A university laboratory studies biological odour receptors. It needs a small tracked research robot that smells a chosen vapour, such as octenol, and drives off by itself when it does. The receptor sits in a fragile lipid membrane between two drops of liquid, and answers with current steps of a few picoamperes. The laboratory's own technicians build and repair the robots, about ten a year, for benches and smooth floors indoors. Drips of salt buffer are normal.

The membrane is made fresh before each run, so its carrier must be changed by hand. The laboratory's pored films come on rings 3 mm across, and its silver/silver chloride electrodes are 0.5 mm wire. These stay as they are. Each side of the film holds about 30 microlitres.

The robot must turn on the spot and notice obstacles ahead. People will pick it up by whatever stands on top. It is a middle-priced instrument: sound parts are worth paying for, show is not.

| Need | Target or limit |
|---|---|
| Length, width, height | 190, 220, 160 mm at most |
| Mass, ready to run | 1.5 kg at most |
| Clear height under the body | 10 mm at least |
| Speed on a level floor | 0.5 m/s at least |
| Drive supply | 12 V, from cells on board |
| Jammed track | each drive shaft withstands 0.3 N m |
| Driving time on one set of cells | 1 h at least |
| Obstacles seen ahead | from 0.15 to 0.7 m |
| Push when a carrier is fitted | 50 N downward |
| Shake from the running gear that reaches the membrane | a quarter at most, whenever it drives |
| Smallest current step to be read | 5 pA |

# The design

## What the brief asks of the structure

I size for the full 1.5 kg, or 14.7 N. Two needs pull apart: a quiet picoampere input, and two brush motors a few centimetres away.

- **Turning on the spot.** With 106 mm of track on the ground, tracks 158 mm apart and friction of 0.5, the scrub moment is 0.5 × 14.7 × 0.106 / 4 = 0.195 N m. Each track needs 0.195 / 0.158 = 1.2 N.
- **Jammed track.** 0.3 N m at a 17.4 mm pitch radius pulls 17 N. Where the track turns round an idler, both runs together load its axle with about 35 N.
- **Fitting a carrier.** 50 N goes down through the electronics into the body.

## Where the motors go

A sprocket at ground level would put its axis about 20 mm up. A 33 mm gearmotor, with its can 4.5 mm above the shaft, would then hang 8 mm over the floor, below the 10 mm limit. I put the sprocket at the apex of a triangular track, at z 52. The lowest point of the body is then the side walls, at 13 mm.

The motors stand end to end across the body. Each is 37.5 mm long with its tags, so the 107 mm between the walls leaves 32 mm for leads. Tracks 40 mm wide bring the width to 198 mm.

The cells lie low at the rear, in two holders side by side. End to end, the holders alone would take 116 mm and push the length past 190 mm. Between deck and sensor box, their 31 mm would push the height past 160 mm. The controller sits in front, with the range sensor on its face.

## One folded body

Separate walls bolted to a deck would need brackets and alignment. One 1.5 mm stainless blank, bent down at both sides, has the motor and axle holes cut in one setting. Two bent trays tie the walls together lower down, with four M3 screws each.

The deck is cut open over the motors, and spilt buffer would drip on them. A drip sheet of 0.3 mm PET, stuck on top, covers these cuts and reaches 3 mm past the side walls.

## Drive and track

Twelve teeth at 9 mm pitch move 108 mm a turn, so 350 rpm gives 0.63 m/s unloaded.

| Per track | Needed | Available |
|---|---|---|
| Turning on the spot | 1.2 N plus rolling drag | 8.6 N at the rated 0.15 N m |
| Jam | 0.3 N m | current limit at 0.3 N m; motor stall about 0.55 N m |

The sprocket overhangs on the gearmotor's 4 mm shaft. At the shaft's flat, 17 N on a 22.5 mm lever gives about 75 MPa in bending, and nearly 90 MPa together with the twist. An outboard bearing would need another plate outside each track, and the shaft's strength doesn't call for one. A brass coupling carries the sprocket. The shaft's end bears on the floor of its bore and so sets the sprocket in line.

Each idler runs on two 684 ball bearings. Its M4 axle clamps the inner rings and a stand-off against the wall. The front axle has 6 mm of slot for tension. The idler discs run 6 mm from the track's middle and the sprocket plates at 9 mm, so the discs run on the unbroken lands inside the tooth windows. Guide horns run between the discs.

## Keeping the membrane quiet

Feeding the sensor from the drive pack would carry motor noise into the input. The sensor unit therefore has its own lithium cell and radio, and no wire joins it to the vehicle. Its amplifier stands under a milled aluminium cover, grounded by a spring finger. The radio board sits below, in the plastic base.

Eight foam pads carry the unit. Together they give about 3 N/mm, so 0.15 kg swings at √(3000 / 0.15) / 2π = 23 Hz. At full speed the links beat at 630 / 9 = 70 Hz, and about an eighth gets through. Bolting the box down would pass all of it.

Below about 0.45 m/s more than a quarter gets through. The controller therefore gives the motors the whole supply whenever it drives straight, and holds no speed under 0.5 m/s.

The base stands 1.2 mm over the drip sheet on the deck. A 50 N push closes that gap, and the deck takes the rest.

## A carrier that plugs in

Screw terminals would mean handling wires beside a wet membrane. I give the acrylic chip the outline of a PLCC-44 package, 17.5 mm square. A standard socket then holds it and contacts the electrodes, and a standard extractor lifts it. One key corner prevents wrong fitting.

The cover clears the socket by 0.5 mm all round, enough for spilt buffer to reach the amplifier board. A frame of closed-cell foam, stuck on the cover, closes this gap. Its opening is 0.4 mm smaller than the socket, so it presses on all sides.

The two wells are 4 mm across and 3 mm deep. Each holds π × 2² × 3 = 38 microlitres to the brim, so the 30 go in. A PET separator between them carries the film on its 3 mm ring, and the 0.5 mm electrodes enter from below.

## Supply and leads

Eight AA cells give 12 V. With both motors at their 1.37 A limit the pack delivers 2.9 A, and the rail holds 8 × 1.15 − 2.9 × 0.45 = 7.9 V. The limit needs 7.7 V. Alkaline cells would sag too far, so the cells are lithium iron disulfide.

Speed falls with the supply, and drag takes 0.03 m/s. At 10 V that leaves 0.63 × 10 / 12 − 0.03 = 0.50 m/s, with nothing in hand. The controller therefore ends the run at 10.5 V, where the same sum gives 0.52 m/s. A comparator on the drive board watches the motors' rail, behind the leads and the diode, and counts only after half a second of straight driving.

Six leads share one ribbed conduit from the controller, the toggle's two run in a second and the range sensor's three in a third. Ties behind the case wall take their pull. The motors have in-line plugs, so nothing is soldered in the chassis.

## Pieces, materials and processes

| Pieces | Material | Process | What it asks of the shape |
|---|---|---|---|
| Frame, two trays | stainless steel 304 | laser, bent | one thickness, reliefs at the bends |
| Sprocket plates, idler discs | stainless steel 304 | laser | flat, screwed to spacers |
| Spacers, hubs, sleeves, stand-offs, collars | brass C360 | turned | round |
| Couplings | brass C360 | turned, then milled | flat and set-screw hole from the side |
| Track links | acetal | injection moulded | one pull, side cores for the pin holes |
| Track pins | stainless steel 304 | cut wire, knurled | straight |
| Controller case and floor, sensor base | PETG | printed | flat faces to print from |
| Sensor cover | aluminium 6061-T6 | milled, drilled | corners a cutter can reach |
| Chip | acrylic | milled | wells from above, grooves from below |
| Separator, drip sheet; pads, socket seal | PET; foam | laser | flat |
| Three circuit boards | FR4 | etched, soldered | screw holes on the posts |

At 760 links a year the mould is the one large tooling cost. I accept it because the wall round a pin hole is only 0.85 mm, which printed layers would make weak.

Bought parts: gearmotors, bearings, cells and holders, socket, film, electrodes, range sensor, switches, plugs and screws.

## Building and servicing it

1. Stick the drip sheet on the deck. Build the sensor unit aside and screw it to the deck on its pads.
2. Screw in the motors.
3. Plug the drive board in the open, lower its case over the conduits, and bolt it in on the front tray.
4. Fit the toggle, the rear tray and the motor plugs.
5. Bolt on the idlers, then push the sprockets home and lock them.
6. Drop the holders between their stops and strap them down.
7. Close the tracks with their last pins and set the tension.
8. Fit a fresh chip just before use.

The drive cells come out at the rear. The sensor's cell is charged outside the robot, and reaching it means taking off the cover.

## Check against the brief

| Target | Verdict |
|---|---|
| 190 × 220 × 160 mm | met: 168 × 198 × 141 |
| 1.5 kg | met by estimate: 1.2 kg; to be weighed |
| 10 mm under the body | met: 13 mm |
| 0.5 m/s | met by calculation at 12 V: about 0.6 with drag of a fifth of the weight; not shown at 10.5 V, where the run ends: 0.52 leaves 4% for a guessed drag and the motors' spread, so measure it, and raise the cut-off if it falls short |
| Turning on the spot | met by calculation: 1.2 N and 1.5 N of drag, against 8.6 N a track |
| 12 V from cells on board | met: eight cells at 1.5 V nominal |
| 0.3 N m at a jam | shaft met: nearly 90 MPa, and even mild steel yields at about 235; set screw and gearhead to be tested |
| 1 h of driving | to be tested down to 10.5 V; 3 Ah / (1.4 + 0.16 A) = 1.9 h at rated torque counts charge alone, as the rail then needs 10.5 + 1.56 × 0.45 = 11.2 V from the cells, 1.4 V each; the sensor's cell 0.65 / 0.3 = 2.2 h |
| Use on benches | **missed**: nothing senses an edge |
| Obstacles from 0.15 to 0.7 m | **missed in part**: met only straight ahead, about 57 mm up, where the sensor is rated from 0.1 to 0.8 m; lower objects and those in front of the tracks can be missed |
| Setting off at the vapour | to be tested |
| 50 N on the carrier | amplifier board at 50 × 41.6 / 4 / 19.2 = 27 MPa; the whole path to be tested |
| A quarter of the shake | **missed in starts, stops and short turns**, below about 0.45 m/s; above that to be tested |
| 5 pA steps | to be tested |
| Lifting by the top | 15 N over four M1.6 inserts, 3.7 N each; the lower pads crush flat; to be tested |
| Drips of salt buffer | **missed**: they can reach the controller's case and the cells past the drip sheet's ends |
| Middle price | not costed; parts, link mould and labour have to be priced for ten a year |

Weak spots, which I accept except where the lists after them ask for more:

- Near 0.2 m/s the link beat meets the pads' own frequency and is amplified. Readings belong at standstill or at speed.
- The sprocket is wrapped by only 60°, so about two teeth in each row carry the pull.
- The sprocket's side load falls on the gearhead's own bush, whose life is unproven. Its wear has to be tested before release; if it fails, the sprocket needs the outboard bearing.
- The rail has 0.2 V in hand with both motors at the limit.
- There are no brakes or encoders, so distance isn't measured. The toggle is the only manual stop.
- The range sensor is the foremost part and meets a wall first.
- Spilt buffer may still leak through the socket itself, or soak through the two rear pads, which stand in holes in the drip sheet. It can also run off the sheet's front and rear ends, and through the deck's open slots there on to the controller's case and the cells. The sheet also holds in the motors' heat.

The model below still lacks these changes, and all three hold up its release:

1. The robot can drive off a bench and fall on someone. Sensors looking down before and behind each track must stop the motors at an edge. Their kind, places, leads and inputs have to be worked out, and how far beyond the track they must look; the stopping distance has to be tested.
2. Add range sensors low down and before each track. Their number, places and leads have to be worked out, and so have their inputs: the controller has one analogue input, which the present sensor takes.
3. Lengthen the drip sheet over the deck's open slots at both ends, and shield the cells where they stand out behind the deck, and the controller's case and range sensor where they stand out before it.

Release also waits for these answers:

- Starts, stops and short turns miss the limit on shake, so ask the laboratory whether readings may pause then.
- Test the motors' heat under the drip sheet, and any leak through the socket itself, through the pads or past the lengthened sheet and the shields.
- Test the hour of driving down to 10.5 V, and measure the speed there.
- Test the wear of the gearheads' bushes under the sprockets' side load.

design.py (build123d, millimetres) builds the pieces and their assembly, and ends with product, the parts list, where each made piece names the folder of its shop programs. Its other words: bodies: what moves as one, the first standing still; joins: how the copies of a body hold; joints: a tree, each at 0 in the pose drawn; flexible: thin and springy; loops: pins that close a linkage; rolls: how it runs on the floor; cables: drawn only; order: each copy with the way it comes from, and how far; show: about six seconds of the product at work; along: threaded on before the wire is fixed; in_place: wound, tied or threaded where it sits; yearly: how many are made in a year; spec: the ratings, loads, sizes and flows of such a product; drives: what moves each axis. Part 1 of 3:

FILE: design.py
import math
from functools import cache

from build123d import *


# Odour-sensing tracked robot. x is forward, y to the left; the floor is z = 0, under the middle of the deck.

LOW = (Align.CENTER, Align.CENTER, Align.MIN)
HIGH = (Align.CENTER, Align.CENTER, Align.MAX)
SIDES = (-1, 1)  # right, left

# ---- Sheet metal and screws
SHEET = 1.5
BEND_R = 1.5
BEND_OUT = BEND_R + SHEET
SLOT_W = 3.2  # for M3
M2_CLEAR, M25_CLEAR, M3_CLEAR, M4_CLEAR = 2.4, 2.7, 3.2, 4.3
M3_CORE, M4_CORE = 2.5, 3.3
INSERT_L = 4
LEAD_IN = 0.3
PCB = 1.6

# ---- Track
PITCH = 9
TRACK_W = 40
TRACK_Y = 79
ROW = 9  # the two rows of tooth windows, from the track's middle
KNUCKLE_R = 1.7
KNUCKLE_GAP = 0.2
LEAD_KNUCKLES = [(-20, -16), (-11, -7), (-2.5, 2.5), (7, 11), (16, 20)]
TRAIL_KNUCKLES = [(a[1] + KNUCKLE_GAP, b[0] - KNUCKLE_GAP) for a, b in zip(LEAD_KNUCKLES, LEAD_KNUCKLES[1:])]
WEB_FROM = KNUCKLE_R + KNUCKLE_GAP
WEB_OUT = 1.1
BAR_W, BAR_H, BAR_BEVEL = 1.8, 2.9, 4
PAD_H, PAD_TAPER = 2.0, 0.8
WINDOW_W = 3
IDLER_ROW = 6  # the idlers' discs run on the unbroken lands inside the windows
HORN_L, HORN_T, HORN_H, HORN_Y = 4, 1.9, 3.2, 3.5
PIN_D, PIN_L, PIN_CHAMFER = 1.5, 39.6, 0.2
PIN_FREE, PIN_TIGHT, KNURL_L = 1.7, 1.48, 5
LINKS = 38
LINK_RANGE = (-85, 70)  # outward until the cross bar meets, inward until the horns do
FIRST_PIN = 15.5  # lies on the rear idler, so far behind its foot

# ---- Wheels
TEETH = 12
PITCH_R = PITCH / 2 / math.sin(math.pi / TEETH)
ROOT_R, TIP_R = 15, 19.2
TOOTH_ROOT_W, TOOTH_TIP_W = 2.9, 1.6
SPROCKET = (17, 52)
IDLER_R, IDLER_PLAY = 16, 0.04
WRAP_R = math.hypot(IDLER_R + KNUCKLE_R, PITCH / 2) + IDLER_PLAY  # of the pins, while their links lie on an idler
WRAP_ANGLE = math.degrees(2 * math.asin(PITCH / 2 / WRAP_R))
AXLE_Z = BAR_H + WRAP_R
REAR_IDLER, FRONT_IDLER = (-45, AXLE_Z), (61, AXLE_Z)
TENSION_TRAVEL = (-2, 4)  # of the front axle; it takes up 7 of track, and the pins' play adds 4
RIM_W = 3
SPOKE_FLAT = 7.3  # the three-cornered middle of each disc, from the axis
SPACER_R, SPACER_D, SPACER_THREAD = 8.7, 5, 6
SPACER_L, IDLER_SPACER_L = 2 * ROW - SHEET, 2 * IDLER_ROW - SHEET
PLATE_IN, PLATE_OUT = TRACK_Y - ROW - SHEET / 2, TRACK_Y + ROW + SHEET / 2  # a sprocket's inboard and outboard face
DISC_IN, DISC_OUT = TRACK_Y - IDLER_ROW - SHEET / 2, TRACK_Y + IDLER_ROW + SHEET / 2  # an idler's
DISC_HOLE = 11
BEARING_BORE, BEARING_D, BEARING_W, BEARING_RING = 4, 9, 4, 5.6  # ball bearing 684
HUB_D, HUB_SPIGOT, HUB_BORE, HUB_SEAT = 12, 10.8, 7.8, BEARING_D - 0.005
HUB_L = DISC_OUT - DISC_IN
AXLE_HOLE, AXLE_NOSE, NOSE_L, STANDOFF_D, COLLAR_L = 4.1, 5.5, 0.6, 8, 2
HUB_PLAY = 0.25  # the sleeve holds the outboard bearing off its shoulder, so that the axle's clamp passes through the inner rings alone
SLEEVE_L = HUB_L - 2 * BEARING_W + HUB_PLAY
COUPLING_Y, COUPLING_D, COUPLING_HEAD_L = 58, 11, 9.5
SHANK_D, SHANK_FLAT, SET_SCREW_AT, END_THREAD, END_HOLE = 8.9, 3.4, 4.5, 8.5, 11
COUPLING_L, FLAT_FROM = PLATE_OUT - SHEET - COUPLING_Y, COUPLING_HEAD_L + 1

# ---- Frame and trays
DECK_L, DECK_W, DECK_Z = 108, 110, 81
DECK_CLIP, DECK_REAR_R = (8, 9.5), 10
WALL_OUT = DECK_W / 2
WALL_IN = WALL_OUT - SHEET
WALL_TOP = DECK_Z - BEND_OUT
FRAME_BENDS = [(-44, -33.5), (-1.5, 13), (41, 46)]  # in the relief slots between them the wall ends under the bend
EAR_Z = 74.5
STANDOFF_L = DISC_IN - WALL_OUT
FRONT_SLOT_X, MIDDLE_SLOT_X, REAR_SLOT_X = 44.6, (3, 8), (-40, -48.5)
TOGGLE_AT, TOGGLE_BUSH = (REAR_SLOT_X[1], -13.5), 5
FRONT_TRAY_Z, FRONT_TRAY_X, FRONT_TRAY_BEND = 37.5, (36, 81), (36, 77)
REAR_TRAY_Z, REAR_TRAY_BEND, REAR_TRAY_FRONT = 30, (-48, -5), -3
FRONT_TRAY_SCREWS = [(42, 44.5), (53, 44.5)]
REAR_TRAY_SCREWS = [(-11, 37), (-22, 37)]

# ---- Gearmotor 33GB-520-18.7
MOTOR_D, GEARBOX_L, CAN_L = 33, 14, 20
SHAFT_D, SHAFT_FLAT, SHAFT_L = 4, 1.5, 12
BOSS_D, BOSS_L = 7, 2
MOTOR_OFFSET, MOTOR_LEAN = 4.5, 70  # the can's axis from the shaft, and its direction from +x
MOTOR_SCREW_R, MOTOR_SCREW_ANGLES, MOTOR_THREAD = 13, (60, 180, 300), 6
MOTOR_TAG_R, MOTOR_TAG_L, MOTOR_TAG_T = 11, 3.5, 0.5
CAPACITOR_D, CAPACITOR_T, CAPACITOR_PITCH, CAPACITOR_LEAD_D, CAPACITOR_AT = 5, 2.5, 2.5, 0.5, 10  # across each motor's tags, so far off the can's axis
COUPLING_BORE_L = WALL_IN + SHAFT_L - COUPLING_Y  # the shaft's end bears on the floor of the bore, and sets the sprocket in line with the idlers
MOTOR_PLUG, MOTOR_PLUG_Y = (7, 22, 4), 35  # JST RCY, in line, tied under the rear tray

# ---- Supply: two holders of four AA cells side by side, the left one set back
AA_D, AA_L, AA_BAY, AA_PITCH = 14.3, 50.3, 14.6, 15.2  # IEC R6
HOLDER, HOLDER_WALL = (58, 31.5, 31), 1.2
HOLDER_X, PACK_Y = (-31, -41), 14.5
SNAP_PITCH, SNAP_D, SNAP_H, SNAP_CLIP = 12.7, (5.7, 8.5), 3, (7, 26, 13)  # PP3 snaps at the front end, and the clip that covers them
STOP_Y, STOP_PLAY, STOP_RELIEF = (-1, 23), 0.2, 1.5  # the rear tray is bent up before and behind each holder
FRONT_STOP, REAR_STOP = (14, 15), (10, 5)  # width, and height over the floor
FUSE_D, FUSE_T, FUSE_PITCH, FUSE_SLEEVE_D, FUSE_LEAD_L = 12, 3, 5.1, 1.8, 12  # radial resettable fuse; its sleeved leads' ends from its middle
FUSE_Z = 8.5  # over the tray's floor
CONTACT_PRELOAD = 0.3  # of a cell's springs
CELL_LIP_L, CELL_LIP_H = 10, 3  # the lips that reach past a cell's middle
STRAP_X, STRAP_W, STRAP_T = -29.5, 10, 1.2

# ---- Controller
CASE, CASE_WALL, CASE_X = (44, 60, 27.5), 2, 59
CASE_SCREW = (16, 24)
CASE_BOSS_D, CASE_FLOOR_T, DRIVE_BOARD_Z, CASE_PLAY = 6.4, 1.6, 4.4, 0.25
DRIVE_BOARD = (39, 55)
DRIVE_PLUGS = {"battery": (-13.2, -16), "right": (-4.4, -16), "left": (4.4, -16), "switch": (13.2, -16)}
RANGE_PLUG_AT = (-14.6, 13.5)
LAMP_AT, LAMP_D = (-8.5, -3), 2
PORT_D = 6
GATE_LAND, GATE_FLARE = 1.5, 0.8  # under the ports the wall is a dovetailed gate that stands on the floor
PORTS = {"power": (-7, -1, 20.5), "switch": (2, -1, 20.5), "range": (-8.5, 1, 19.5)}  # x, side, z
RANGE_BODY, RANGE_HOLES, RANGE_EARS, RANGE_EAR_T, RANGE_Z = (29.5, 13, 6.3), 37, 44.5, 1.5, 20  # Sharp GP2Y0A21
RANGE_DEPTH, RANGE_WASHER_T = 13.5, 0.3
CONDUIT_D, CONDUIT_ROOT, CONDUIT_BORE, CONDUIT_PITCH = 6.4, 5.2, 4.4, 2.2
CUFF_D, TIE_W, TIE_T = PORT_D - 0.1, 2.5, 1  # a cable tie round each cuff, behind the wall, takes the pull
WIRE_D = 1.2  # 0.2 mm2
XH, PH = 2.5, 2  # pitches of the JST plugs
PLUG_H = {XH: 9.8, PH: 8}

# ---- Sensor unit; heights from the base's underside
BOX, BOX_R, BOX_X = (70, 55, 58), 5, 17
# At each post a pad of soft polyurethane foam (12 kPa at 25%) is stuck over and one under the deck. The eight give 3 N/mm, so the unit's 0.15 kg
# swing at 23 Hz, and an eighth of the links' beat at full speed (70 Hz) gets through
PAD_D, PAD_HOLE, PAD_T, PAD_SQUEEZE, PAD_WASHER_T = 7, 3, 4, 1, 0.5
PAD_POCKET_D, PAD_POCKET = 8, 1.5
DRIP_X, DRIP_W, DRIP_T = (-42.5, 39.5), 116, 0.3  # the drip sheet on the deck; it reaches past the walls, but not over the tracks
BASE_Z = DECK_Z + PAD_T - PAD_SQUEEZE - PAD_POCKET
SHOULDER_D, SHOULDER_M, SHOULDER_THREAD, BASE_INSERT_L = 2, 1.6, 2.8, 3  # the shoulder stands 0.6 clear of the deck all round
SHOULDER_L = SHEET + 2 * (PAD_T - PAD_SQUEEZE) + PAD_WASHER_T
SEAM_Z, RIM_H, BASE_TAPER = 19.5, 1.2, 1.2
BASE_FOOT = 1.2
BASE_FLOOR, LIP_H, LIP_T, LIP_PLAY = 2, 7, 1.2, 0.15
COVER_H = BOX[2] - SEAM_Z
COVER_WALL, COVER_TOP, COVER_INNER_R = 1.8, 2, 5.5
COVER_EDGE_R = 2
BARB, BARB_L, BARB_X, BARB_Z = 0.6, 5, 14.5, 5.2
BEAM_L, BEAM_H, BEAM_SLOT = 26, 3.6, 1.2  # the part of the lip that springs with each barb
GROOVE_DEPTH, GROOVE_H, GROOVE_CUTTER = 0.8, 2, 20
GROOVE_L = 2 * BARB_X + BARB_L + 2
COLUMN_X, COLUMN_Y, COLUMN_H = -27.5, 16, 40  # the inner faces and the top of the columns in the base's rear corners
COVER_SCREW_Y, COVER_SCREW_Z = 19.5, 36  # through the cover's rear wall into the columns, so that the robot may be lifted by its box
POSTS = [(x - BOX_X, side * 18) for x in (MIDDLE_SLOT_X[0], FRONT_SLOT_X) for side in SIDES]
POST_D, POST_FOOT_D, POST_H, PILLAR_L = 9, 12, 12.8, 35
SENSOR_BOARD_X, SENSOR_BOARD_W = (-31, 31.5), 45
AMPLIFIER_Z = POST_H + PCB + PILLAR_L
CELL_X, CELL_Z, CELL_D, CELL_L, CELL_BAY, CELL_HOLDER = 5, 10, 16.8, 34.2, 17.1, (18.8, 43, 14)  # 16340, the size of a CR123A
CLIP_W, CLIP_T, CLIP_ROOM = 5, 0.3, 2.5
SLIDE_AT, LINK_PLUG_AT, FINGER_AT = (-25, 13.6), (26.5, 0), (-24, 0)
LINK_BOW = 12  # the leads between the two boards bow so far toward the cell
FINGER_PRELOAD, CONTACT_GRIP = 0.5, 0.25  # how far the cover bends the shield finger, and the chip the socket's contacts
SOCKET, SOCKET_H, SOCKET_X, SOCKET_R = 23.5, 7.8, 10, 1.5  # PLCC-44
SOCKET_POCKET, EXTRACTOR_W = 17.8, 2
CONTACTS, CONTACT_PITCH = 11, 1.27
WINDOW, WINDOW_R = SOCKET + 1, 1.2  # passes a socket with square corners too
SEAL_LAP, SEAL_GRIP, SEAL_T = 3, 0.2, 0.8  # the seal round the socket: on the cover, into the socket's sides, and up to its top
CHIP, CHIP_T = 17.5, 4.5  # a PLCC-44 package over its leads, JEDEC MS-018
CHIP_CORNER, CHIP_KEY = 1.2, 2.4
CHIP_LEAD_IN, UNDERCUT, UNDERSIDE_DEPTH = 0.5, 1.4, 0.8
CHIP_Z = SOCKET_H - CHIP_T - 0.2  # over the socket's foot
WELL_D, WELL_DEPTH, WELL_NECK = 4, 3, 2
SLIT_W, SLIT_R, SLIT_DEPTH = 0.4, 5, 3.3
WELL_Y = SLIT_W / 2 + math.sqrt(WELL_D**2 - WELL_NECK**2) / 2
SEPARATOR_T, APERTURE_D, APERTURE_DEPTH = 0.3, 1.6, 1.7
FILM_D, FILM_T, FILM_RING_T, PORE_D, PORE_PITCH = 3, 0.005, 0.05, 0.15, 0.4
ELECTRODE_D, ELECTRODE_HOLE, ELECTRODE_BEND, ELECTRODE_Z = 0.5, 0.6, 0.6, 0.3
ELECTRODE_TIP, ELECTRODE_TAIL, NOTCH_D, WIRE_GROOVE_W = 2.8, 3.5, 2, 1.5


def polar(r, degrees, about=(0, 0)):
    return (about[0] + r * math.cos(math.radians(degrees)), about[1] + r * math.sin(math.radians(degrees)))


MOTOR_AXIS = polar(MOTOR_OFFSET, MOTOR_LEAN, SPROCKET)
MOTOR_SCREWS = [polar(MOTOR_SCREW_R, MOTOR_LEAN + a, MOTOR_AXIS) for a in MOTOR_SCREW_ANGLES]
MOTOR_HOLES = [polar(MOTOR_SCREW_R, a, (MOTOR_OFFSET, 0)) for a in MOTOR_SCREW_ANGLES]
SPACERS = [polar(SPACER_R, a) for a in (0, 120, 240)]
CASE_SCREWS = [(i * CASE_SCREW[0], j * CASE_SCREW[1]) for i in SIDES for j in SIDES]
AA_ROWS, AA_AXIS = [side * AA_PITCH / 2 for side in SIDES], (HOLDER_WALL + AA_BAY) / 2
STRAP_SLOTS = [PACK_Y + side * (HOLDER[1] + STRAP_T / 2) for side in SIDES]
STOPS = [(x + way * (HOLDER[0] / 2 + STOP_PLAY), y, way) for x, y in zip(HOLDER_X, STOP_Y) for way in (1, -1)]  # where each bend begins, and which way it points


# ================================================================ Sketch helpers
def outline(corners):
    """A flat face through corners (x, y), or (x, y, r) where the corner is rounded."""
    face = Face(Wire.make_polygon([c[:2] for c in corners]))
    if face.normal_at().Z < 0:
        face = Face(Wire.make_polygon([c[:2] for c in corners[::-1]]))
    for x, y, r in (c for c in corners if len(c) == 3):
        face = face.fillet_2d(r, [face.vertices().sort_by_distance((x, y, 0))[0]])
    return face


def both_sides(half):
    """Corners of the left half, followed by their mirror images."""
    return half + [(c[0], -c[1], *c[2:]) for c in half[::-1]]


def slot(x, y0, y1, width=SLOT_W):
    """A round-ended slot across the robot, from end to end."""
    with BuildSketch() as cut:
        with Locations((x, (y0 + y1) / 2)):
            SlotOverall(abs(y1 - y0), width, rotation=90)
    return cut.sketch.face()


def opening(x0, x1, y0, y1, r):
    return outline([(x0, y0, r), (x1, y0, r), (x1, y1, r), (x0, y1, r)])


def turned(profile):
    """A round piece about z, from (radius, z) corners."""
    with BuildPart() as piece:
        with BuildSketch(Plane.XZ):
            add(outline(profile))
        revolve(axis=Axis.Z)
    return piece.part


# ================================================================ Frame and trays
def channel(web, web_z, flange, outside, bends, up):
    """A sheet bent to a U: the web's lower face at web_z, and a flange at each side, turned up (1) or down (-1)."""
    y, z = outside - BEND_OUT, web_z + (BEND_OUT if up > 0 else -BEND_R)
    with BuildPart() as sheet:
        extrude(Pos(0, 0, web_z) * web, SHEET, dir=(0, 0, 1))
        for side in SIDES:
            extrude(Plane.XZ.offset(-side * outside) * flange, SHEET, dir=(0, -side, 0))
            for x0, x1 in bends:
                with BuildSketch(Plane.YZ.offset(x0)):
                    with Locations((side * y, z)):
                        Circle(BEND_OUT)
                        Circle(BEND_R, mode=Mode.SUBTRACT)
                    with Locations((side * (y + BEND_OUT), z - up * BEND_OUT)):
                        Rectangle(2 * BEND_OUT, 2 * BEND_OUT, mode=Mode.INTERSECT)
                extrude(amount=x1 - x0)
    return sheet.part


@cache
def deck_face():
    end, edge = DECK_L / 2, WALL_OUT - BEND_OUT
    cuts = [outline([(-35.5, -10, 2), (-35.5, -45), (-32.5, -48), (-8.5, -48), (-5.5, -45), (-5.5, -10, 2)]),
            opening(-35.5, -5.5, -5, 25, 3), opening(-35.5, -5.5, 31, 47, 2),
            outline([(14.5, -12, 2), (14.5, -44.5), (17.5, -47.5), (27, -47.5), (30, -44.5), (30, -12, 2)]),
            slot(34.6, -45, -14), opening(14.5, 37, 12, 47, 3),
            slot(MIDDLE_SLOT_X[0], -47, -23), slot(MIDDLE_SLOT_X[0], 23, 44), slot(MIDDLE_SLOT_X[1], -47, -23), slot(MIDDLE_SLOT_X[1], 23, 48),
            opening(41, FRONT_SLOT_X + SLOT_W / 2, 37, 45, 0.8), slot(FRONT_SLOT_X, -45, -3.5), slot(FRONT_SLOT_X, 3.5, 42),
            slot(REAR_SLOT_X[1], -36.5, -18), slot(REAR_SLOT_X[1], 9, 36.5), *[slot(REAR_SLOT_X[0], side * 9, side * 47) for side in SIDES]]
    with BuildSketch() as deck:
        add(outline(both_sides([(-end, edge, DECK_REAR_R), (FRAME_BENDS[0][1], edge), (end - DECK_CLIP[0], edge), (end, WALL_OUT - DECK_CLIP[1], 2)])))
        add(cuts, mode=Mode.SUBTRACT)
        with Locations(*[(FRONT_SLOT_X - 1.4, side * 9.5) for side in SIDES]):
            SlotOverall(4.4, 2.4, mode=Mode.SUBTRACT)
        with Locations((41.5, 0), (37.3, -7.5), (37.3, 7.5), (-44.5, 3), (-49.5, -3), *[(x + BOX_X, y) for x, y in POSTS[:2]]):
            Circle(M3_CLEAR / 2, mode=Mode.SUBTRACT)
        with Locations(TOGGLE_AT):
            Circle(TOGGLE_BUSH / 2 + 0.1, mode=Mode.SUBTRACT)
    return deck.sketch.face()


@cache
def wall_face():
    front = FRAME_BENDS[-1][1]
    with BuildSketch() as wall:
        add(outline([(-51, WALL_TOP, 3), (front, WALL_TOP), (front, 71, 3), (38, 64, 6), (38, 50, 4), (56, 50, 10), (77, 38, 4),
                     (71, 13, 7), (52, 13, 7), (38, 27, 12), (-22, 27, 12), (-38, 13, 7), (-53, 13, 7),
                     (-53, 26, 7), (-1, 55, 2), (-51, 71.5, 3)]))
        add([outline([(-46, EAR_Z, 0.9), (6, EAR_Z, 1.5), (-2, 61, 3)]), outline([(3, EAR_Z + 0.5, 0.9), (33, EAR_Z + 0.5, 1.5), (30, 66, 2)])], mode=Mode.SUBTRACT)
        with Locations((-47, EAR_Z), (41, EAR_Z - 1), *MOTOR_SCREWS, *FRONT_TRAY_SCREWS, *REAR_TRAY_SCREWS):
            Circle(M3_CLEAR / 2, mode=Mode.SUBTRACT)
        with Locations(SPROCKET):
            Circle(BOSS_D / 2 + 0.1, mode=Mode.SUBTRACT)
        with Locations(REAR_IDLER):
            Circle(M4_CLEAR / 2, mode=Mode.SUBTRACT)
        with Locations((FRONT_IDLER[0] + sum(TENSION_TRAVEL) / 2, AXLE_Z)):
            SlotCenterToCenter(TENSION_TRAVEL[1] - TENSION_TRAVEL[0], M4_CLEAR, mode=Mode.SUBTRACT)
    return wall.sketch.face()


def make_frame():
    return channel(deck_face(), DECK_Z - SHEET, wall_face(), WALL_OUT, FRAME_BENDS, -1)


@cache
def front_tray_faces():
    (rear, front), edge, foot = FRONT_TRAY_X, WALL_IN - BEND_OUT, FRONT_TRAY_Z + BEND_R
    with BuildSketch() as floor:
        add(outline(both_sides([(rear, edge), (FRONT_TRAY_BEND[1], edge), (front, edge - 4, 2)])))
        add([slot(CASE_X, -47, 47, 19), *[slot(CASE_X + i * CASE_SCREW[0], -46, 46) for i in SIDES]], mode=Mode.SUBTRACT)
    with BuildSketch() as flange:
        add(outline([(rear, foot), (FRONT_TRAY_BEND[1], foot), (FRONT_TRAY_BEND[1], foot + 3, 1.5), (64, foot + 4, 8), (rear, 66, 1.5)]))
        with Locations(*FRONT_TRAY_SCREWS):
            Circle(M3_CLEAR / 2 + 0.1, mode=Mode.SUBTRACT)
    return floor.sketch.face(), flange.sketch.face()


def make_front_tray():
    floor, flange = front_tray_faces()
    return channel(floor, FRONT_TRAY_Z - SHEET, flange, WALL_IN, [FRONT_TRAY_BEND], 1)


def stop_corners(way):
    """A battery stop beyond its bend: across, and up from the bend's end. A front one has a waist for a cable tie."""
    width, height = FRONT_STOP if way > 0 else REAR_STOP
    a, top, tie = width / 2, height - BEND_R, FUSE_Z - BEND_R
    low, high = tie - TIE_W / 2 - 0.25, tie + TIE_W / 2 + 0.25
    half = [(a, 0), *([(a, low), (FUSE_D / 2, low), (FUSE_D / 2, high), (a, high)] if way > 0 else []), (a, top, 1)]
    return half + [(-c[0], *c[1:]) for c in half[::-1]]


@cache
def rear_tray_faces():
    (rear, front), edge, foot = REAR_TRAY_BEND, WALL_IN - BEND_OUT, REAR_TRAY_Z + BEND_R
    cuts = [cut for side in SIDES for cut in (slot(-40, side * 27, side * 44), opening(-35, -26, side * 30, side * 41, 2.5),
                                              outline([(-44, side * 29, 1.2), (-44, side * 46, 1.2), (-52.5, side * 44.5, 1.2)]))]
    cuts += [slot(-17, -44, -20), opening(-35, -18, -11, 24, 4)]
    cuts += [slot(REAR_TRAY_FRONT - MOTOR_PLUG[0] - SHEET / 2, side * MOTOR_PLUG_Y - TIE_W, side * MOTOR_PLUG_Y + TIE_W, SHEET) for side in SIDES]
    with BuildSketch() as floor:
        add(outline(both_sides([(REAR_TRAY_FRONT, edge - 2), (front, edge), (rear, edge), (-57, 46, 2), (-43.5, 19, 10)])))
        # a tongue runs to each stop; one that ends inside the floor has a relief at both sides
        for x, y, way in STOPS:
            width = (FRONT_STOP if way > 0 else REAR_STOP)[0]
            if way > 0 and x < REAR_TRAY_FRONT:
                add(opening(x - STOP_RELIEF, 0, y - width / 2 - STOP_RELIEF, y + width / 2 + STOP_RELIEF, 0.7), mode=Mode.SUBTRACT)
            with Locations(((x + STRAP_X) / 2, y)):
                Rectangle(abs(x - STRAP_X), width)
        add(cuts, mode=Mode.SUBTRACT)
        with Locations(*[(STRAP_X, y) for y in STRAP_SLOTS]):
            SlotCenterToCenter(STRAP_W + 0.4, STRAP_T + 0.6, mode=Mode.SUBTRACT)
    with BuildSketch() as flange:
        add(outline([(rear, foot), (front, foot), (front, 60, 3), (rear, foot + 3, 1.5)]))
        with Locations(*REAR_TRAY_SCREWS):
            Circle(M3_CLEAR / 2 + 0.1, mode=Mode.SUBTRACT)
    return floor.sketch.face(), flange.sketch.face()


def make_rear_tray():
    floor, flange = rear_tray_faces()
    body, foot = channel(floor, REAR_TRAY_Z - SHEET, flange, WALL_IN, [REAR_TRAY_BEND], 1), REAR_TRAY_Z + BEND_R
    with BuildPart() as tray:
        add(body)
        for x, y, way in STOPS:
            corners = stop_corners(way)
            with BuildSketch(Plane.XZ.offset(-y)):
                with Locations((x, foot)):
                    Circle(BEND_OUT)
                    Circle(BEND_R, mode=Mode.SUBTRACT)
                with Locations((x + way * BEND_OUT, foot - BEND_OUT)):
                    Rectangle(2 * BEND_OUT, 2 * BEND_OUT, mode=Mode.INTERSECT)
            extrude(amount=corners[0][0], both=True)
            extrude(Plane.YZ.offset(x + way * BEND_R) * Pos(y, foot) * outline(corners), SHEET, dir=(way, 0, 0))
    return tray.part


# ================================================================ Track
def make_track_link():
    """Its own pin lies on the y axis, the next link's one pitch along x; -z is the tread."""
    web_to, bar_to = PITCH - WEB_FROM, WEB_FROM + BAR_W
    pad_from = bar_to + PAD_TAPER
    with BuildPart() as link:
        with Locations((PITCH / 2, 0, -WEB_OUT)):
            Box(web_to - WEB_FROM, TRACK_W, WEB_OUT + KNUCKLE_R, align=LOW)
        for x, inward, knuckles in ((0, 1, LEAD_KNUCKLES), (PITCH, -1, TRAIL_KNUCKLES)):
            for y0, y1 in knuckles:
                with BuildSketch(Plane.XZ.offset(-y1)):
                    with Locations((x, 0)):
                        Circle(KNUCKLE_R)
                    with Locations((x + inward * WEB_FROM / 2, 0)):
                        Rectangle(WEB_FROM, 2 * KNUCKLE_R)
                extrude(amount=y1 - y0)
        # cross bar and tread pads
        with BuildSketch(Plane.XZ):
            add(outline([(WEB_FROM, 0), (WEB_FROM, -KNUCKLE_R), (WEB_FROM + 0.2, -BAR_H), (bar_to - 0.2, -BAR_H), (bar_to, -KNUCKLE_R), (bar_to, 0)]))
        extrude(amount=TRACK_W / 2, both=True)
        with BuildSketch(Plane.YZ):  # the bar's ends are bevelled down to the pads
            add([outline([(side * (TRACK_W / 2 - BAR_BEVEL), -BAR_H), (side * TRACK_W / 2, -BAR_H), (side * TRACK_W / 2, -PAD_H)]) for side in SIDES])
        extrude(amount=bar_to, mode=Mode.SUBTRACT)
        with BuildSketch(Plane.XY.offset(-PAD_H)):
            add([outline([(pad_from, y0 + PAD_TAPER), (web_to, y0), (web_to, y1), (pad_from, y1 - PAD_TAPER)]) for y0, y1 in TRAIL_KNUCKLES])
            add([outline([(pad_from, y0), (web_to, y0 + PAD_TAPER), (web_to, y1 - PAD_TAPER), (pad_from, y1)]) for y0, y1 in LEAD_KNUCKLES[::2]])
        extrude(amount=PAD_H - WEB_OUT)
        # tooth windows
        with Locations(*[((bar_to + PITCH) / 2, side * ROW, 0) for side in SIDES]):
            Box(PITCH - bar_to, WINDOW_W, 4 * BAR_H, mode=Mode.SUBTRACT)
        # guide horns, which run between an idler's discs
        for side in SIDES:
            for z, size in ((KNUCKLE_R, (HORN_L, HORN_T)), (KNUCKLE_R + HORN_H, (HORN_L / 2, HORN_T - 0.7))):
                with BuildSketch(Plane.XY.offset(z)):
                    with Locations((PITCH / 2, side * HORN_Y)):
                        Rectangle(*size)
            loft()
        # a pin's knurl bites into the middle knuckle; it is free in all others
        with Locations(Rot(90, 0, 0)):
            Cylinder(PIN_TIGHT / 2, TRACK_W, mode=Mode.SUBTRACT)
        with Locations(Pos(PITCH, 0, 0) * Rot(90, 0, 0)):
            Cylinder(PIN_FREE / 2, TRACK_W, mode=Mode.SUBTRACT)
        with Locations(*[Pos(0, side * TRACK_W / 2, 0) * Rot(side * 90, 0, 0) for side in SIDES]):
            Cylinder(PIN_FREE / 2, TRACK_W / 2 - TRAIL_KNUCKLES[2][1], align=LOW, mode=Mode.SUBTRACT)
            Cone(PIN_FREE / 2 + LEAD_IN, PIN_FREE / 2, LEAD_IN, align=LOW, mode=Mode.SUBTRACT)
    return link.part


def make_track_pin():
    """Knurled in the middle."""
    with BuildPart() as pin:
        Cylinder(PIN_D / 2, PIN_L)
        chamfer(pin.edges().filter_by(GeomType.CIRCLE), PIN_CHAMFER)
    return pin.part


def heading(a, b):
    return math.degrees(math.atan2(b[1] - a[1], b[0] - a[0]))


def track_runs():
    """The ground, front and rear run of the pins: start, heading and length, then the next wheel, its radius and the arc wrapped."""
    wheels = [(REAR_IDLER, WRAP_R), (FRONT_IDLER, WRAP_R), (SPROCKET, PITCH_R)]
    pairs = list(zip(wheels, wheels[1:] + wheels[:1]))
    ways = [heading(a, b) - math.degrees(math.asin((rb - ra) / math.dist(a, b))) for (a, ra), (b, rb) in pairs]
    return [(polar(ra, way - 90, a), way, math.sqrt(math.dist(a, b) ** 2 - (rb - ra) ** 2), b, rb, math.radians((onward - way) % 360) * rb)
            for ((a, ra), (b, rb)), way, onward in zip(pairs, ways, ways[1:] + ways[:1])]


RUNS = track_runs()
LAP = sum(length + arc for _, _, length, _, _, arc in RUNS)


def on_path(s):
    """(x, z) at s from the rear idler's foot, forward along the ground and back over the sprocket."""
    s %= LAP
    for start, way, length, centre, r, arc in RUNS:
        if s <= length + arc:
            return polar(s, way, start) if s <= length else polar(r, way - 90 + math.degrees((s - length) / r), centre)
        s -= length + arc


def walk(s, way, end):
    """The pins that follow the one at s, until one has passed the end."""
    pins = []
    while way * (end - s) > 0:
        pin, s = on_path(s), s + way * PITCH
        for _ in range(5):
            s += way * (PITCH - math.dist(pin, on_path(s)))
        pins.append(on_path(s))
    return pins


def span(a, b, links):
    """The pins between a and b, on a run that sags under its slack."""
    low, high = 0, 20
    for _ in range(40):
        turn = (low + high) / 2
        reach = PITCH * math.sin(math.radians(links * turn / 2)) / math.sin(math.radians(turn / 2))
        low, high = (turn, high) if reach > math.dist(a, b) else (low, turn)
    pins = [a]
    for k in range(links - 1):
        pins.append(polar(PITCH, heading(a, b) + turn * ((links - 1) / 2 - k), pins[-1]))
    return pins[1:]


def track_pins(links=0):
    """(x, z) of every pin, once the track has run on by so many links. The rear run takes the slack."""
    s, (_, _, rear_run, _, _, rear_wrap) = -FIRST_PIN - math.radians(links * WRAP_ANGLE) * WRAP_R, RUNS[-1]
    ahead = [on_path(s)] + walk(s, 1, LAP - rear_wrap - rear_run - PITCH * 0.4)
    behind = walk(s, -1, PITCH * 0.4 - rear_wrap)[::-1]
    return ahead + span(ahead[-1], behind[0], LINKS + 1 - len(ahead) - len(behind)) + behind


def link_headings(links=0):
    pins = track_pins(links)
    return [heading(a, b) for a, b in zip(pins, pins[1:] + pins[:1])]


def link_bends(links=0):
    """The inward bend at every pin."""
    ways = link_headings(links)
    return [(b - a + 180) % 360 - 180 for a, b in zip(ways[-1:] + ways[:-1], ways)]


# ================================================================ Wheels
def spoked(rim_r):
    """The three windows and three screw holes of a wheel disc."""
    with BuildSketch() as holes:
        Circle(rim_r - RIM_W)
        RegularPolygon(SPOKE_FLAT, 3, major_radius=False, mode=Mode.SUBTRACT)
        fillet(holes.vertices(), 0.9)
        with Locations(*SPACERS):
            Circle(M3_CLEAR / 2)
    return holes.sketch


@cache
def sprocket_face():
    root, tip, shoulder = TOOTH_ROOT_W / 2, TOOTH_TIP_W / 2, PITCH_R - 0.6
    tooth = outline(both_sides([(ROOT_R - 1, root), (shoulder, root, 3), (TIP_R, tip, 0.6)]))
    windows = spoked(ROOT_R)
    with BuildSketch() as plate:
        Circle(ROOT_R)
        with PolarLocations(0, TEETH):
            add(tooth)
        fillet(plate.vertices().filter_by(lambda v: abs(math.hypot(v.X, v.Y) - ROOT_R) < 0.01), 0.3)
        add(windows, mode=Mode.SUBTRACT)
    return plate.sketch


def make_inner_sprocket_plate():
    with BuildPart() as plate:
        extrude(sprocket_face(), SHEET)
        with BuildSketch():  # a hole with a flat, for the coupling's shank
            Circle(SHANK_D / 2 + 0.1)
            with Locations((SHANK_FLAT + 0.1 + SHANK_D / 2, 0)):
                Rectangle(SHANK_D, SHANK_D, mode=Mode.SUBTRACT)
            fillet(vertices(), 0.5)
        extrude(amount=SHEET, mode=Mode.SUBTRACT)
    return plate.part


def make_outer_sprocket_plate():
    with BuildPart() as plate:
        extrude(sprocket_face(), SHEET)
        Hole(M4_CLEAR / 2)
    return plate.part


def make_idler_disc():
    windows = spoked(IDLER_R)
    with BuildPart() as disc:
        with BuildSketch():
            Circle(IDLER_R)
            add(windows, mode=Mode.SUBTRACT)
            Circle(DISC_HOLE / 2, mode=Mode.SUBTRACT)
        extrude(amount=SHEET)
    return disc.part


def make_wheel_spacer():
    """Tapped M3 at both ends."""
    with BuildPart() as spacer:
        Cylinder(SPACER_D / 2, SPACER_L, align=LOW)
        chamfer(spacer.edges().filter_by(GeomType.CIRCLE), LEAD_IN)
        Hole(M3_CORE / 2)
        with Locations((0, 0, 0), (0, 0, SPACER_L - SPACER_THREAD)):
            Cylinder(1.5, SPACER_THREAD, align=LOW, mode=Mode.SUBTRACT)
    return spacer.part


def make_idler_spacer():
    """Tapped M3 through."""
    with BuildPart() as spacer:
        Cylinder(SPACER_D / 2, IDLER_SPACER_L, align=LOW)
        chamfer(spacer.edges().filter_by(GeomType.CIRCLE), LEAD_IN)
        Hole(1.5)
    return spacer.part


def make_idler_hub():
    """A spigot for a disc and a seat for a 684 bearing at each end."""
    seat, spigot, c = HUB_SEAT / 2, HUB_SPIGOT / 2, LEAD_IN
    half = [(HUB_BORE / 2, BEARING_W), (seat, BEARING_W), (seat, c), (seat + c, 0), (spigot - c, 0), (spigot, c), (spigot, SHEET), (HUB_D / 2, SHEET)]
    return turned(half + [(r, HUB_L - z) for r, z in half[::-1]])


def nosed_bush(length):
    """The nose, at the top, bears on a bearing's inner ring alone."""
    bore, r, nose = AXLE_HOLE / 2, STANDOFF_D / 2, AXLE_NOSE / 2
    return turned([(bore, 0), (r, 0), (r, length - NOSE_L - LEAD_IN), (r - LEAD_IN, length - NOSE_L), (nose, length - NOSE_L), (nose, length), (bore, length)])


def make_axle_standoff():
    return nosed_bush(STANDOFF_L)


def make_axle_collar():
    return nosed_bush(COLLAR_L)


def make_bearing_sleeve():
    with BuildPart() as sleeve:
        Cylinder(AXLE_NOSE / 2, SLEEVE_L, align=LOW)
        Hole(AXLE_HOLE / 2)
    return sleeve.part


def make_coupling():
    """Bored to a flat floor for the 4 mm motor shaft, with an M3 set screw; tapped M4 at the far end."""
    head, shank, bore, c = COUPLING_D / 2, SHANK_D / 2, SHAFT_D / 2, LEAD_IN
    blank = turned([(bore + c, 0), (head - c, 0), (head, c), (head, COUPLING_HEAD_L - c), (head - c, COUPLING_HEAD_L), (shank, COUPLING_HEAD_L),
                    (shank, COUPLING_L - c), (shank - c, COUPLING_L), (2, COUPLING_L), (2, COUPLING_L - END_THREAD), (M4_CORE / 2, COUPLING_L - END_THREAD),
                    (M4_CORE / 2, COUPLING_L - END_HOLE), (0, COUPLING_L - END_HOLE), (0, COUPLING_BORE_L), (bore, COUPLING_BORE_L), (bore, c)])
    with BuildPart() as coupling:
        add(blank)
        with Locations((SHANK_FLAT + shank, 0, FLAT_FROM)):
            Box(SHANK_D, SHANK_D, COUPLING_L, align=LOW, mode=Mode.SUBTRACT)
        with Locations(Pos(0, 0, SET_SCREW_AT) * Rot(0, 90, 0)):
            Cylinder(1.5, head, align=LOW, mode=Mode.SUBTRACT)
    return coupling.part


# ================================================================ Controller
def gate(side, play):
    """The dovetail under one side's ports, seen from above, and its height."""
    ports = [(x, z) for x, at, z in PORTS.values() if at == side]
    x0, x1 = min(ports)[0] - PORT_D / 2 - GATE_LAND + play, max(ports)[0] + PORT_D / 2 + GATE_LAND - play
    outer, inner = side * CASE[1] / 2, side * (CASE[1] / 2 - CASE_WALL)
    return outline([(x0, outer), (x1, outer), (x1 + GATE_FLARE, inner), (x0 - GATE_FLARE, inner)]), ports[0][1] - play


PORT_PLACES = [Pos(x, side * CASE[1] / 2, z) * Rot(90, 0, 0) for x, side, z in PORTS.values()]


def make_controller_case():
    """A cup that comes down over the plugged board and its conduits; its corner bosses clamp the board on the floor's posts, and its rim stays clear of the tray."""
    length, width, height = CASE
    board_top, inside = DRIVE_BOARD_Z + PCB, height - CASE_WALL
    with BuildPart() as case:
        with BuildSketch(Plane.XY.offset(CASE_PLAY)):
            RectangleRounded(length, width, 1.5)
        extrude(amount=height - CASE_PLAY)
        chamfer(case.edges().group_by(Axis.Z)[-1], 0.5)
        Box(length - 2 * CASE_WALL, width - 2 * CASE_WALL, inside, align=LOW, mode=Mode.SUBTRACT)
        with BuildSketch(Plane.XY.offset(board_top)):
            for x, y in CASE_SCREWS:
                i, j, r = math.copysign(1, x), math.copysign(1, y), CASE_BOSS_D / 2
                far_x, far_y = i * (length - CASE_WALL) / 2, j * (width - CASE_WALL) / 2
                add(outline([(x - i * r, y - j * r, r), (far_x, y - j * r), (far_x, far_y), (x - i * r, far_y)]))
        extrude(amount=inside - board_top)
        with Locations(*[(x, y, board_top) for x, y in CASE_SCREWS]):
            Cylinder(1.75, INSERT_L + 2, align=LOW, mode=Mode.SUBTRACT)
        for side in SIDES:
            extrude(*gate(side, 0), dir=(0, 0, 1), mode=Mode.SUBTRACT)
        with Locations(*PORT_PLACES):
            Cylinder(PORT_D / 2, 2 * CASE_WALL, mode=Mode.SUBTRACT)
        for end, d in ((1, M2_CLEAR), (-1, 4.4)):  # the range sensor's screws, and behind them holes for the driver
            with Locations(*[Pos(end * length / 2, side * RANGE_HOLES / 2, RANGE_Z) * Rot(0, 90, 0) for side in SIDES]):
                Cylinder(d / 2, 2 * CASE_WALL, mode=Mode.SUBTRACT)
        with Locations((*LAMP_AT, height)):
            Hole(LAMP_D / 2 + 0.1, CASE_WALL)
    return case.part


def make_controller_floor():
    """The conduits lie in the saddles of its gates, so the board's sockets stand free until the case is put on."""
    with BuildPart() as floor:
        with BuildSketch():
            RectangleRounded(CASE[0] - 2 * (CASE_WALL + CASE_PLAY), CASE[1] - 2 * (CASE_WALL + CASE_PLAY), 1)
        extrude(amount=CASE_FLOOR_T)
        for side in SIDES:
            plan, height = gate(side, CASE_PLAY)
            extrude(plan, height, dir=(0, 0, 1))
            with Locations((plan.center().X, side * (CASE[1] / 2 - CASE_WALL))):
                Box(plan.bounding_box().size.X - 2 * GATE_FLARE, CASE_WALL, CASE_FLOOR_T, align=LOW)
        with Locations(*PORT_PLACES):
            Cylinder(PORT_D / 2, 2 * CASE_WALL, mode=Mode.SUBTRACT)
        with Locations(*CASE_SCREWS):
            Cylinder(CASE_BOSS_D / 2, DRIVE_BOARD_Z, align=LOW)
            Hole(M3_CLEAR / 2)
    return floor.part


def bare_board(x0, x1, width, r, holes, d):
    with BuildPart() as board:
        extrude(opening(x0, x1, -width / 2, width / 2, r), PCB)
        with Locations(*holes):
            Hole(d / 2)
    return board.part


def make_drive_board():
    return bare_board(-DRIVE_BOARD[0] / 2, DRIVE_BOARD[0] / 2, DRIVE_BOARD[1], 1, CASE_SCREWS, M25_CLEAR)


# ================================================================ Sensor unit
def make_sensor_base():
    length, width, _ = BOX
    lip_in = COVER_WALL + LIP_PLAY
    wall = lip_in + LIP_T
    with BuildPart() as base:
        for z, inset in ((0, BASE_TAPER + BASE_FOOT), (BASE_FOOT, BASE_TAPER), (SEAM_Z - RIM_H, 0.3)):
            with BuildSketch(Plane.XY.offset(z)):
                RectangleRounded(length - 2 * inset, width - 2 * inset, BOX_R - inset / 2)
        loft(ruled=True)
        with BuildSketch(Plane.XY.offset(SEAM_Z - RIM_H)):
            RectangleRounded(length, width, BOX_R)
        extrude(amount=RIM_H)
        # the lip and its four barbs, ramped at 25 degrees to go on and 45 to hold
        with BuildSketch(Plane.XY.offset(SEAM_Z)):
            RectangleRounded(length - 2 * lip_in, width - 2 * lip_in, COVER_INNER_R - LIP_PLAY)
        extrude(amount=LIP_H)
        chamfer(base.edges().group_by(Axis.Z)[-1], LEAD_IN)
        y, z = width / 2 - lip_in, SEAM_Z + BARB_Z - GROOVE_H / 2 - LIP_PLAY
        with BuildSketch(*[Plane.YZ.offset(end * BARB_X) for end in SIDES]):
            add([outline([(side * y, z), (side * (y + BARB), z + BARB), (side * (y + BARB), z + BARB + 0.4), (side * y, z + 3 * BARB + 0.5)]) for side in SIDES])
        extrude(amount=BARB_L / 2, both=True)
        # a slot under each barb leaves it on a beam that bends along the layers
        with Locations(*[(end * BARB_X, 0, SEAM_Z + LIP_H - BEAM_H) for end in SIDES]):
            Box(BEAM_L, width, BEAM_SLOT, align=HIGH, mode=Mode.SUBTRACT)
        with BuildSketch(Plane.XY.offset(BASE_FLOOR)):
            RectangleRounded(length - 2 * wall, width - 2 * wall, COVER_INNER_R - LIP_PLAY - LIP_T)
        extrude(amount=SEAM_Z + LIP_H, mode=Mode.SUBTRACT)
        # posts, with a pocket for a pad and an M1.6 insert below, and an M3 insert above
        with Locations(*POSTS):
            Cylinder(POST_D / 2, POST_H, align=LOW)
            with Locations((0, 0, BASE_FLOOR)):
                Cone(POST_FOOT_D / 2, POST_D / 2, BASE_INSERT_L, align=LOW)
            Cylinder(PAD_POCKET_D / 2, PAD_POCKET, align=LOW, mode=Mode.SUBTRACT)
            Hole((SHOULDER_M + 1) / 2)
            with Locations((0, 0, POST_H)):
                Hole(2, INSERT_L + 2)
        # columns, which the cover's rear wall is screwed against, each with an M2.5 insert
        back, flank = COVER_WALL - length / 2, width / 2 - lip_in
        with BuildSketch(Plane.XY.offset(BASE_FLOOR)):
            add([outline([(back, side * COLUMN_Y), (COLUMN_X, side * COLUMN_Y), (COLUMN_X, side * flank), (back, side * flank, COVER_INNER_R)]) for side in SIDES])
        extrude(amount=COLUMN_H - BASE_FLOOR)
        chamfer(base.edges().group_by(Axis.Z)[-1].filter_by(GeomType.CIRCLE), 2 * LEAD_IN)
        with Locations(*[Pos(back, side * COVER_SCREW_Y, COVER_SCREW_Z) * Rot(0, 90, 0) for side in SIDES]):
            Cylinder(1.75, COLUMN_X - back, align=LOW, mode=Mode.SUBTRACT)
        # notch for the slide switch
        with Locations((-length / 2, SLIDE_AT[1], POST_H + PCB + 0.6)):
            Box(2 * wall + 2, 2 * (COLUMN_Y - SLIDE_AT[1]), SEAM_Z, align=LOW, mode=Mode.SUBTRACT)
    return base.part


def make_sensor_cover():
    length, width, _ = BOX
    with BuildPart() as cover:
        with BuildSketch():
            RectangleRounded(length, width, BOX_R)
        extrude(amount=COVER_H)
        fillet(cover.edges().group_by(Axis.Z)[-1], COVER_EDGE_R)
        with BuildSketch():
            RectangleRounded(length - 2 * COVER_WALL, width - 2 * COVER_WALL, COVER_INNER_R)
        extrude(amount=COVER_H - COVER_TOP, mode=Mode.SUBTRACT)
        with BuildSketch():
            with Locations((SOCKET_X, 0)):
                RectangleRounded(WINDOW, WINDOW, WINDOW_R)
        extrude(amount=COVER_H, mode=Mode.SUBTRACT)
        # grooves for the base's barbs
        with BuildSketch(Plane.XY.offset(BARB_Z - GROOVE_H / 2)):
            with Locations(*[(0, side * (width / 2 - COVER_WALL + GROOVE_DEPTH - GROOVE_CUTTER / 2)) for side in SIDES]):
                SlotCenterToCenter(GROOVE_L, GROOVE_CUTTER)
        extrude(amount=GROOVE_H, mode=Mode.SUBTRACT)
        with Locations(*[Pos(-length / 2, side * COVER_SCREW_Y, COVER_SCREW_Z - SEAM_Z) * Rot(0, -90, 0) for side in SIDES]):
            Hole(M25_CLEAR / 2, 2 * COVER_WALL)
    return cover.part


def make_drip_sheet():
    """Stuck on the deck over the motors and the pack's snaps. The two rear pads stand in its holes, on unbroken steel."""
    with BuildPart() as sheet:
        extrude(opening(*DRIP_X, -DRIP_W / 2, DRIP_W / 2, 3), DRIP_T)
        with Locations(*[(x + BOX_X, y) for x, y in POSTS[:2]]):
            Hole(PAD_POCKET_D / 2)
    return sheet.part


def make_socket_seal():
    """Closed-cell silicone foam, stuck on the cover; its opening is smaller than the socket, and so presses on it all round."""
    with BuildPart() as seal:
        with BuildSketch():
            RectangleRounded(WINDOW + 2 * SEAL_LAP, WINDOW + 2 * SEAL_LAP, WINDOW_R + SEAL_LAP)
            add(socket_face(SOCKET - 2 * SEAL_GRIP), mode=Mode.SUBTRACT)
        extrude(amount=SEAL_T)
    return seal.part


def make_damping_pad():
    with BuildPart() as pad:
        Cylinder(PAD_D / 2, PAD_T, align=LOW)
        Hole(PAD_HOLE / 2)
    return pad.part


def make_radio_board():
    """Its rear corners are cut away for the base's columns."""
    (rear, front), edge, x, y = SENSOR_BOARD_X, SENSOR_BOARD_W / 2, COLUMN_X + CASE_PLAY, COLUMN_Y - 0.6
    with BuildPart() as board:
        extrude(outline(both_sides([(front, edge, 4), (x, edge, 1), (x, y, 1), (rear, y, 1)])), PCB)
        with Locations(*POSTS):
            Hole(M3_CLEAR / 2)
    return board.part


def make_amplifier_board():
    return bare_board(*SENSOR_BOARD_X, SENSOR_BOARD_W, 4, POSTS, M3_CLEAR)


def keyed_square(size):
    """The front right corner is the key."""
    a, b, key = size / 2, size / 2 - CHIP_CORNER, size / 2 - CHIP_KEY
    return outline([(a, b), (b, a), (-b, a), (-a, b), (-a, -b), (-b, -a), (key, -a), (a, -key)])


UNDERCUT_AT = (CHIP - CHIP_CORNER) / math.sqrt(2) - UNDERCUT  # along the diagonal


def make_chip():
    """Has the size and the key corner of a PLCC-44 package, and comes out with its extractor."""
    with BuildPart() as chip:
        extrude(keyed_square(CHIP), CHIP_T)
        chamfer(chip.edges().group_by(Axis.Z)[0], CHIP_LEAD_IN)
        with Locations(*[(0, side * WELL_Y, CHIP_T) for side in SIDES]):
            Hole(WELL_D / 2, WELL_DEPTH)
            Hole(ELECTRODE_HOLE / 2)
        with Locations(Pos(0, 0, CHIP_T - SLIT_DEPTH + SLIT_R) * Rot(90, 0, 0)):
            Cylinder(SLIT_R, SLIT_W, mode=Mode.SUBTRACT)
        with Locations(*[(0, side * (CHIP / 2 - ELECTRODE_D + NOTCH_D / 2)) for side in SIDES]):
            Hole(NOTCH_D / 2)
        # underneath: grooves that sink the electrodes, and two undercut corners for the extractor's hooks
        with BuildSketch():
            with Locations(*[(0, side * (WELL_Y + CHIP / 2)) for side in SIDES]):
                SlotCenterToCenter(CHIP, WIRE_GROOVE_W, rotation=90)
            with PolarLocations(UNDERCUT_AT + UNDERCUT, 2, 45):
                Rectangle(2 * UNDERCUT, CHIP / 2)
        extrude(amount=UNDERSIDE_DEPTH, mode=Mode.SUBTRACT)
    return chip.part


def make_separator():
    """Carries the pore film over its aperture. Its top edge lies on the x axis."""
    with BuildPart() as separator:
        with BuildSketch():
            with Locations((0, SLIT_R - SLIT_DEPTH)):
                Circle(SLIT_R - 0.05)
            Rectangle(2 * SLIT_R, 2 * SLIT_R, align=(Align.CENTER, Align.MAX), mode=Mode.INTERSECT)
            with Locations((0, -APERTURE_DEPTH)):
                Circle(APERTURE_D / 2, mode=Mode.SUBTRACT)
        extrude(amount=SEPARATOR_T)
    return separator.part


# ================================================================ Bought parts
def make_pan_screw(d, length):
    """ISO 7045."""
    head, high = {2: (4, 1.6), 2.5: (5, 2.1), 3: (5.6, 2.4), 4: (8, 3.1)}[d]
    blank = turned([(0, -length), (d * 0.38, -length), (d / 2, d * 0.12 - length), (d / 2, 0), (head / 2, 0), (head / 2, high * 0.45), (head * 0.42, high * 0.8), (head * 0.29, high), (0, high)])
    with BuildPart() as screw:
        add(blank)
        with Locations((0, 0, high)):
            Box(head * 0.52, d * 0.2, high * 0.55, align=HIGH, mode=Mode.SUBTRACT)
            Box(d * 0.2, head * 0.52, high * 0.55, align=HIGH, mode=Mode.SUBTRACT)
    return screw.part


def make_shoulder_screw():
    """Its shoulder seats on the insert, and so sets the squeeze of the pads."""
    r, m, end = SHOULDER_D / 2, SHOULDER_M / 2, -SHOULDER_L - SHOULDER_THREAD
    blank = turned([(0, end), (m - 0.2, end), (m, end + 0.2), (m, -SHOULDER_L), (r, -SHOULDER_L), (r, 0), (2, 0), (2, 1.8), (1.8, 2), (0, 2)])
    with BuildPart() as screw:
        add(blank)
        with BuildSketch(Plane.XY.offset(2)):
            RegularPolygon(0.75, 6, major_radius=False)
        extrude(amount=-1.4, mode=Mode.SUBTRACT)
    return screw.part


def make_set_screw():
    with BuildPart() as screw:
        Cylinder(1.5, 4, align=HIGH)
        chamfer(screw.edges().sort_by(Axis.Z)[0], 0.35)
        with BuildSketch():
            RegularPolygon(0.75, 6, major_radius=False)
        extrude(amount=-1.5, mode=Mode.SUBTRACT)
    return screw.part


def make_nut(d, flats, high, collar=0):
    with BuildPart() as nut:
        with BuildSketch():
            RegularPolygon(flats / 2, 6, major_radius=False)
        extrude(amount=high)
        if collar:
            Cylinder(flats * 0.47, high + collar, align=LOW)
        Hole(d / 2)
    return nut.part


def make_ring(outer, bore, length, align=LOW):
    """A washer, an insert or a bearing's ring."""
    with BuildPart() as ring:
        Cylinder(outer / 2, length, align=align)
        Hole(bore / 2)
    return ring.part

def make_gearmotor():
    """The shaft is the z axis and the mounting face z = 0."""
    r, end = MOTOR_D / 2, -GEARBOX_L - CAN_L
    can = turned([(0, 0), (r - 0.5, 0), (r, -0.5), (r, 0.6 - GEARBOX_L), (r - 0.8, -GEARBOX_L), (r - 0.8, -0.6 - GEARBOX_L), (r - 0.1, -1.4 - GEARBOX_L),
                  (r - 0.1, end + 1.5), (r - 0.7, end + 1.5), (r - 0.7, end), (5, end), (5, end - 2.5), (0, end - 2.5)])
    with BuildPart() as motor:
        with Locations((MOTOR_OFFSET, 0, 0)):
            add(can)
        Cylinder(BOSS_D / 2, BOSS_L, align=LOW)
        with Locations(*[(MOTOR_OFFSET, side * MOTOR_TAG_R, end) for side in SIDES]):
            Box(2.5, MOTOR_TAG_T, MOTOR_TAG_L, align=HIGH)
        with Locations(*MOTOR_HOLES):
            Hole(1.5, MOTOR_THREAD)
        with Locations((0, 0, BOSS_L)):
            Hole(SHAFT_D / 2 + 0.02, BOSS_L + 10)
    return motor.part


def make_motor_shaft():
    with BuildPart() as shaft:
        with Locations((0, 0, SHAFT_L)):
            Cylinder(SHAFT_D / 2 - 0.01, SHAFT_L + 9.9, align=HIGH)
        chamfer(shaft.edges().sort_by(Axis.Z)[-1], LEAD_IN)
        with Locations((SHAFT_FLAT + 1, 0, BOSS_L + 1)):
            Box(2, SHAFT_D, SHAFT_L, align=LOW, mode=Mode.SUBTRACT)
    return shaft.part


def make_motor_capacitor():
    """The can's axis is the z axis; the leads pass round the motor's rear boss and lie against the tags."""
    tag = MOTOR_TAG_R - (MOTOR_TAG_T + CAPACITOR_LEAD_D) / 2
    with BuildPart() as capacitor:
        with Locations((CAPACITOR_AT, 0)):
            Cylinder(CAPACITOR_D / 2, CAPACITOR_T)
        fillet(capacitor.edges().filter_by(GeomType.CIRCLE), 0.5)
        for side in SIDES:
            with BuildLine() as way:
                FilletPolyline((-1, side * tag), (2, side * tag), (CAPACITOR_AT, side * CAPACITOR_PITCH / 2), radius=1)
            with BuildSketch(Plane(way.line @ 0, z_dir=way.line % 0)):
                Circle(CAPACITOR_LEAD_D / 2)
            sweep(path=way.line)
    return capacitor.part


def make_cell(d, length, tip):
    return turned([(0, 0), (d / 2 - 0.4, 0), (d / 2, 0.5), (d / 2, length - 1.7), (d / 2 - 0.4, length - 1.2), (tip / 2, length - 1.2), (tip / 2, length), (0, length)])


def make_aa_holder():
    """Four AA cells (IEC R6) lie in it head to tail, two over and two under its spine, snapped between lips."""
    length, width, height = HOLDER
    inside = length / 2 - HOLDER_WALL
    with BuildPart() as holder:
        with BuildSketch():
            RectangleRounded(length, width, 1)
        extrude(amount=height / 2)
        with Locations((0, 0, AA_AXIS - 2)):
            Box(2 * inside, AA_PITCH + AA_BAY, height, align=LOW, mode=Mode.SUBTRACT)
        Box(CELL_LIP_L, width, AA_AXIS + CELL_LIP_H, align=LOW)
        with Locations(*[Pos(0, y, AA_AXIS) * Rot(0, 90, 0) for y in AA_ROWS]):
            Cylinder(AA_BAY / 2, 2 * inside, mode=Mode.SUBTRACT)
        mirror(about=Plane.XY)
        with Locations(*[(end * (CELL_LIP_L + inside) / 2, 0, AA_AXIS - 2) for end in SIDES]):  # the upper side walls are cut down for a finger
            Box(inside - CELL_LIP_L - 2, width, height, align=LOW, mode=Mode.SUBTRACT)
        for side, d in zip(SIDES, SNAP_D):  # plus on the right, minus on the left
            with Locations(Pos(length / 2, side * SNAP_PITCH / 2, AA_AXIS) * Rot(0, 90, 0)):
                Cylinder(d / 2, SNAP_H, align=LOW)
    return holder.part


def make_battery_clip():
    """Its insulating shell lies on the holder's end, x = 0, and covers both snaps; the leads are moulded in at the top."""
    depth, width, height = SNAP_CLIP
    with BuildPart() as clip:
        with BuildSketch(Plane.YZ):
            RectangleRounded(width, height, 4)
        extrude(amount=depth)
        for side, d in zip(SIDES, SNAP_D):
            with Locations(Pos(0, side * SNAP_PITCH / 2) * Rot(0, 90, 0)):
                Cylinder(d / 2, SNAP_H, align=LOW, mode=Mode.SUBTRACT)
    return clip.part


def make_aa_spring():
    """A contact of the holder; z = 0 is the cell's middle."""
    inside, tip = HOLDER[0] / 2 - HOLDER_WALL, AA_L / 2 - CONTACT_PRELOAD
    return turned([(4, inside), (2.4, tip), (1.8, tip), (3.4, inside)])
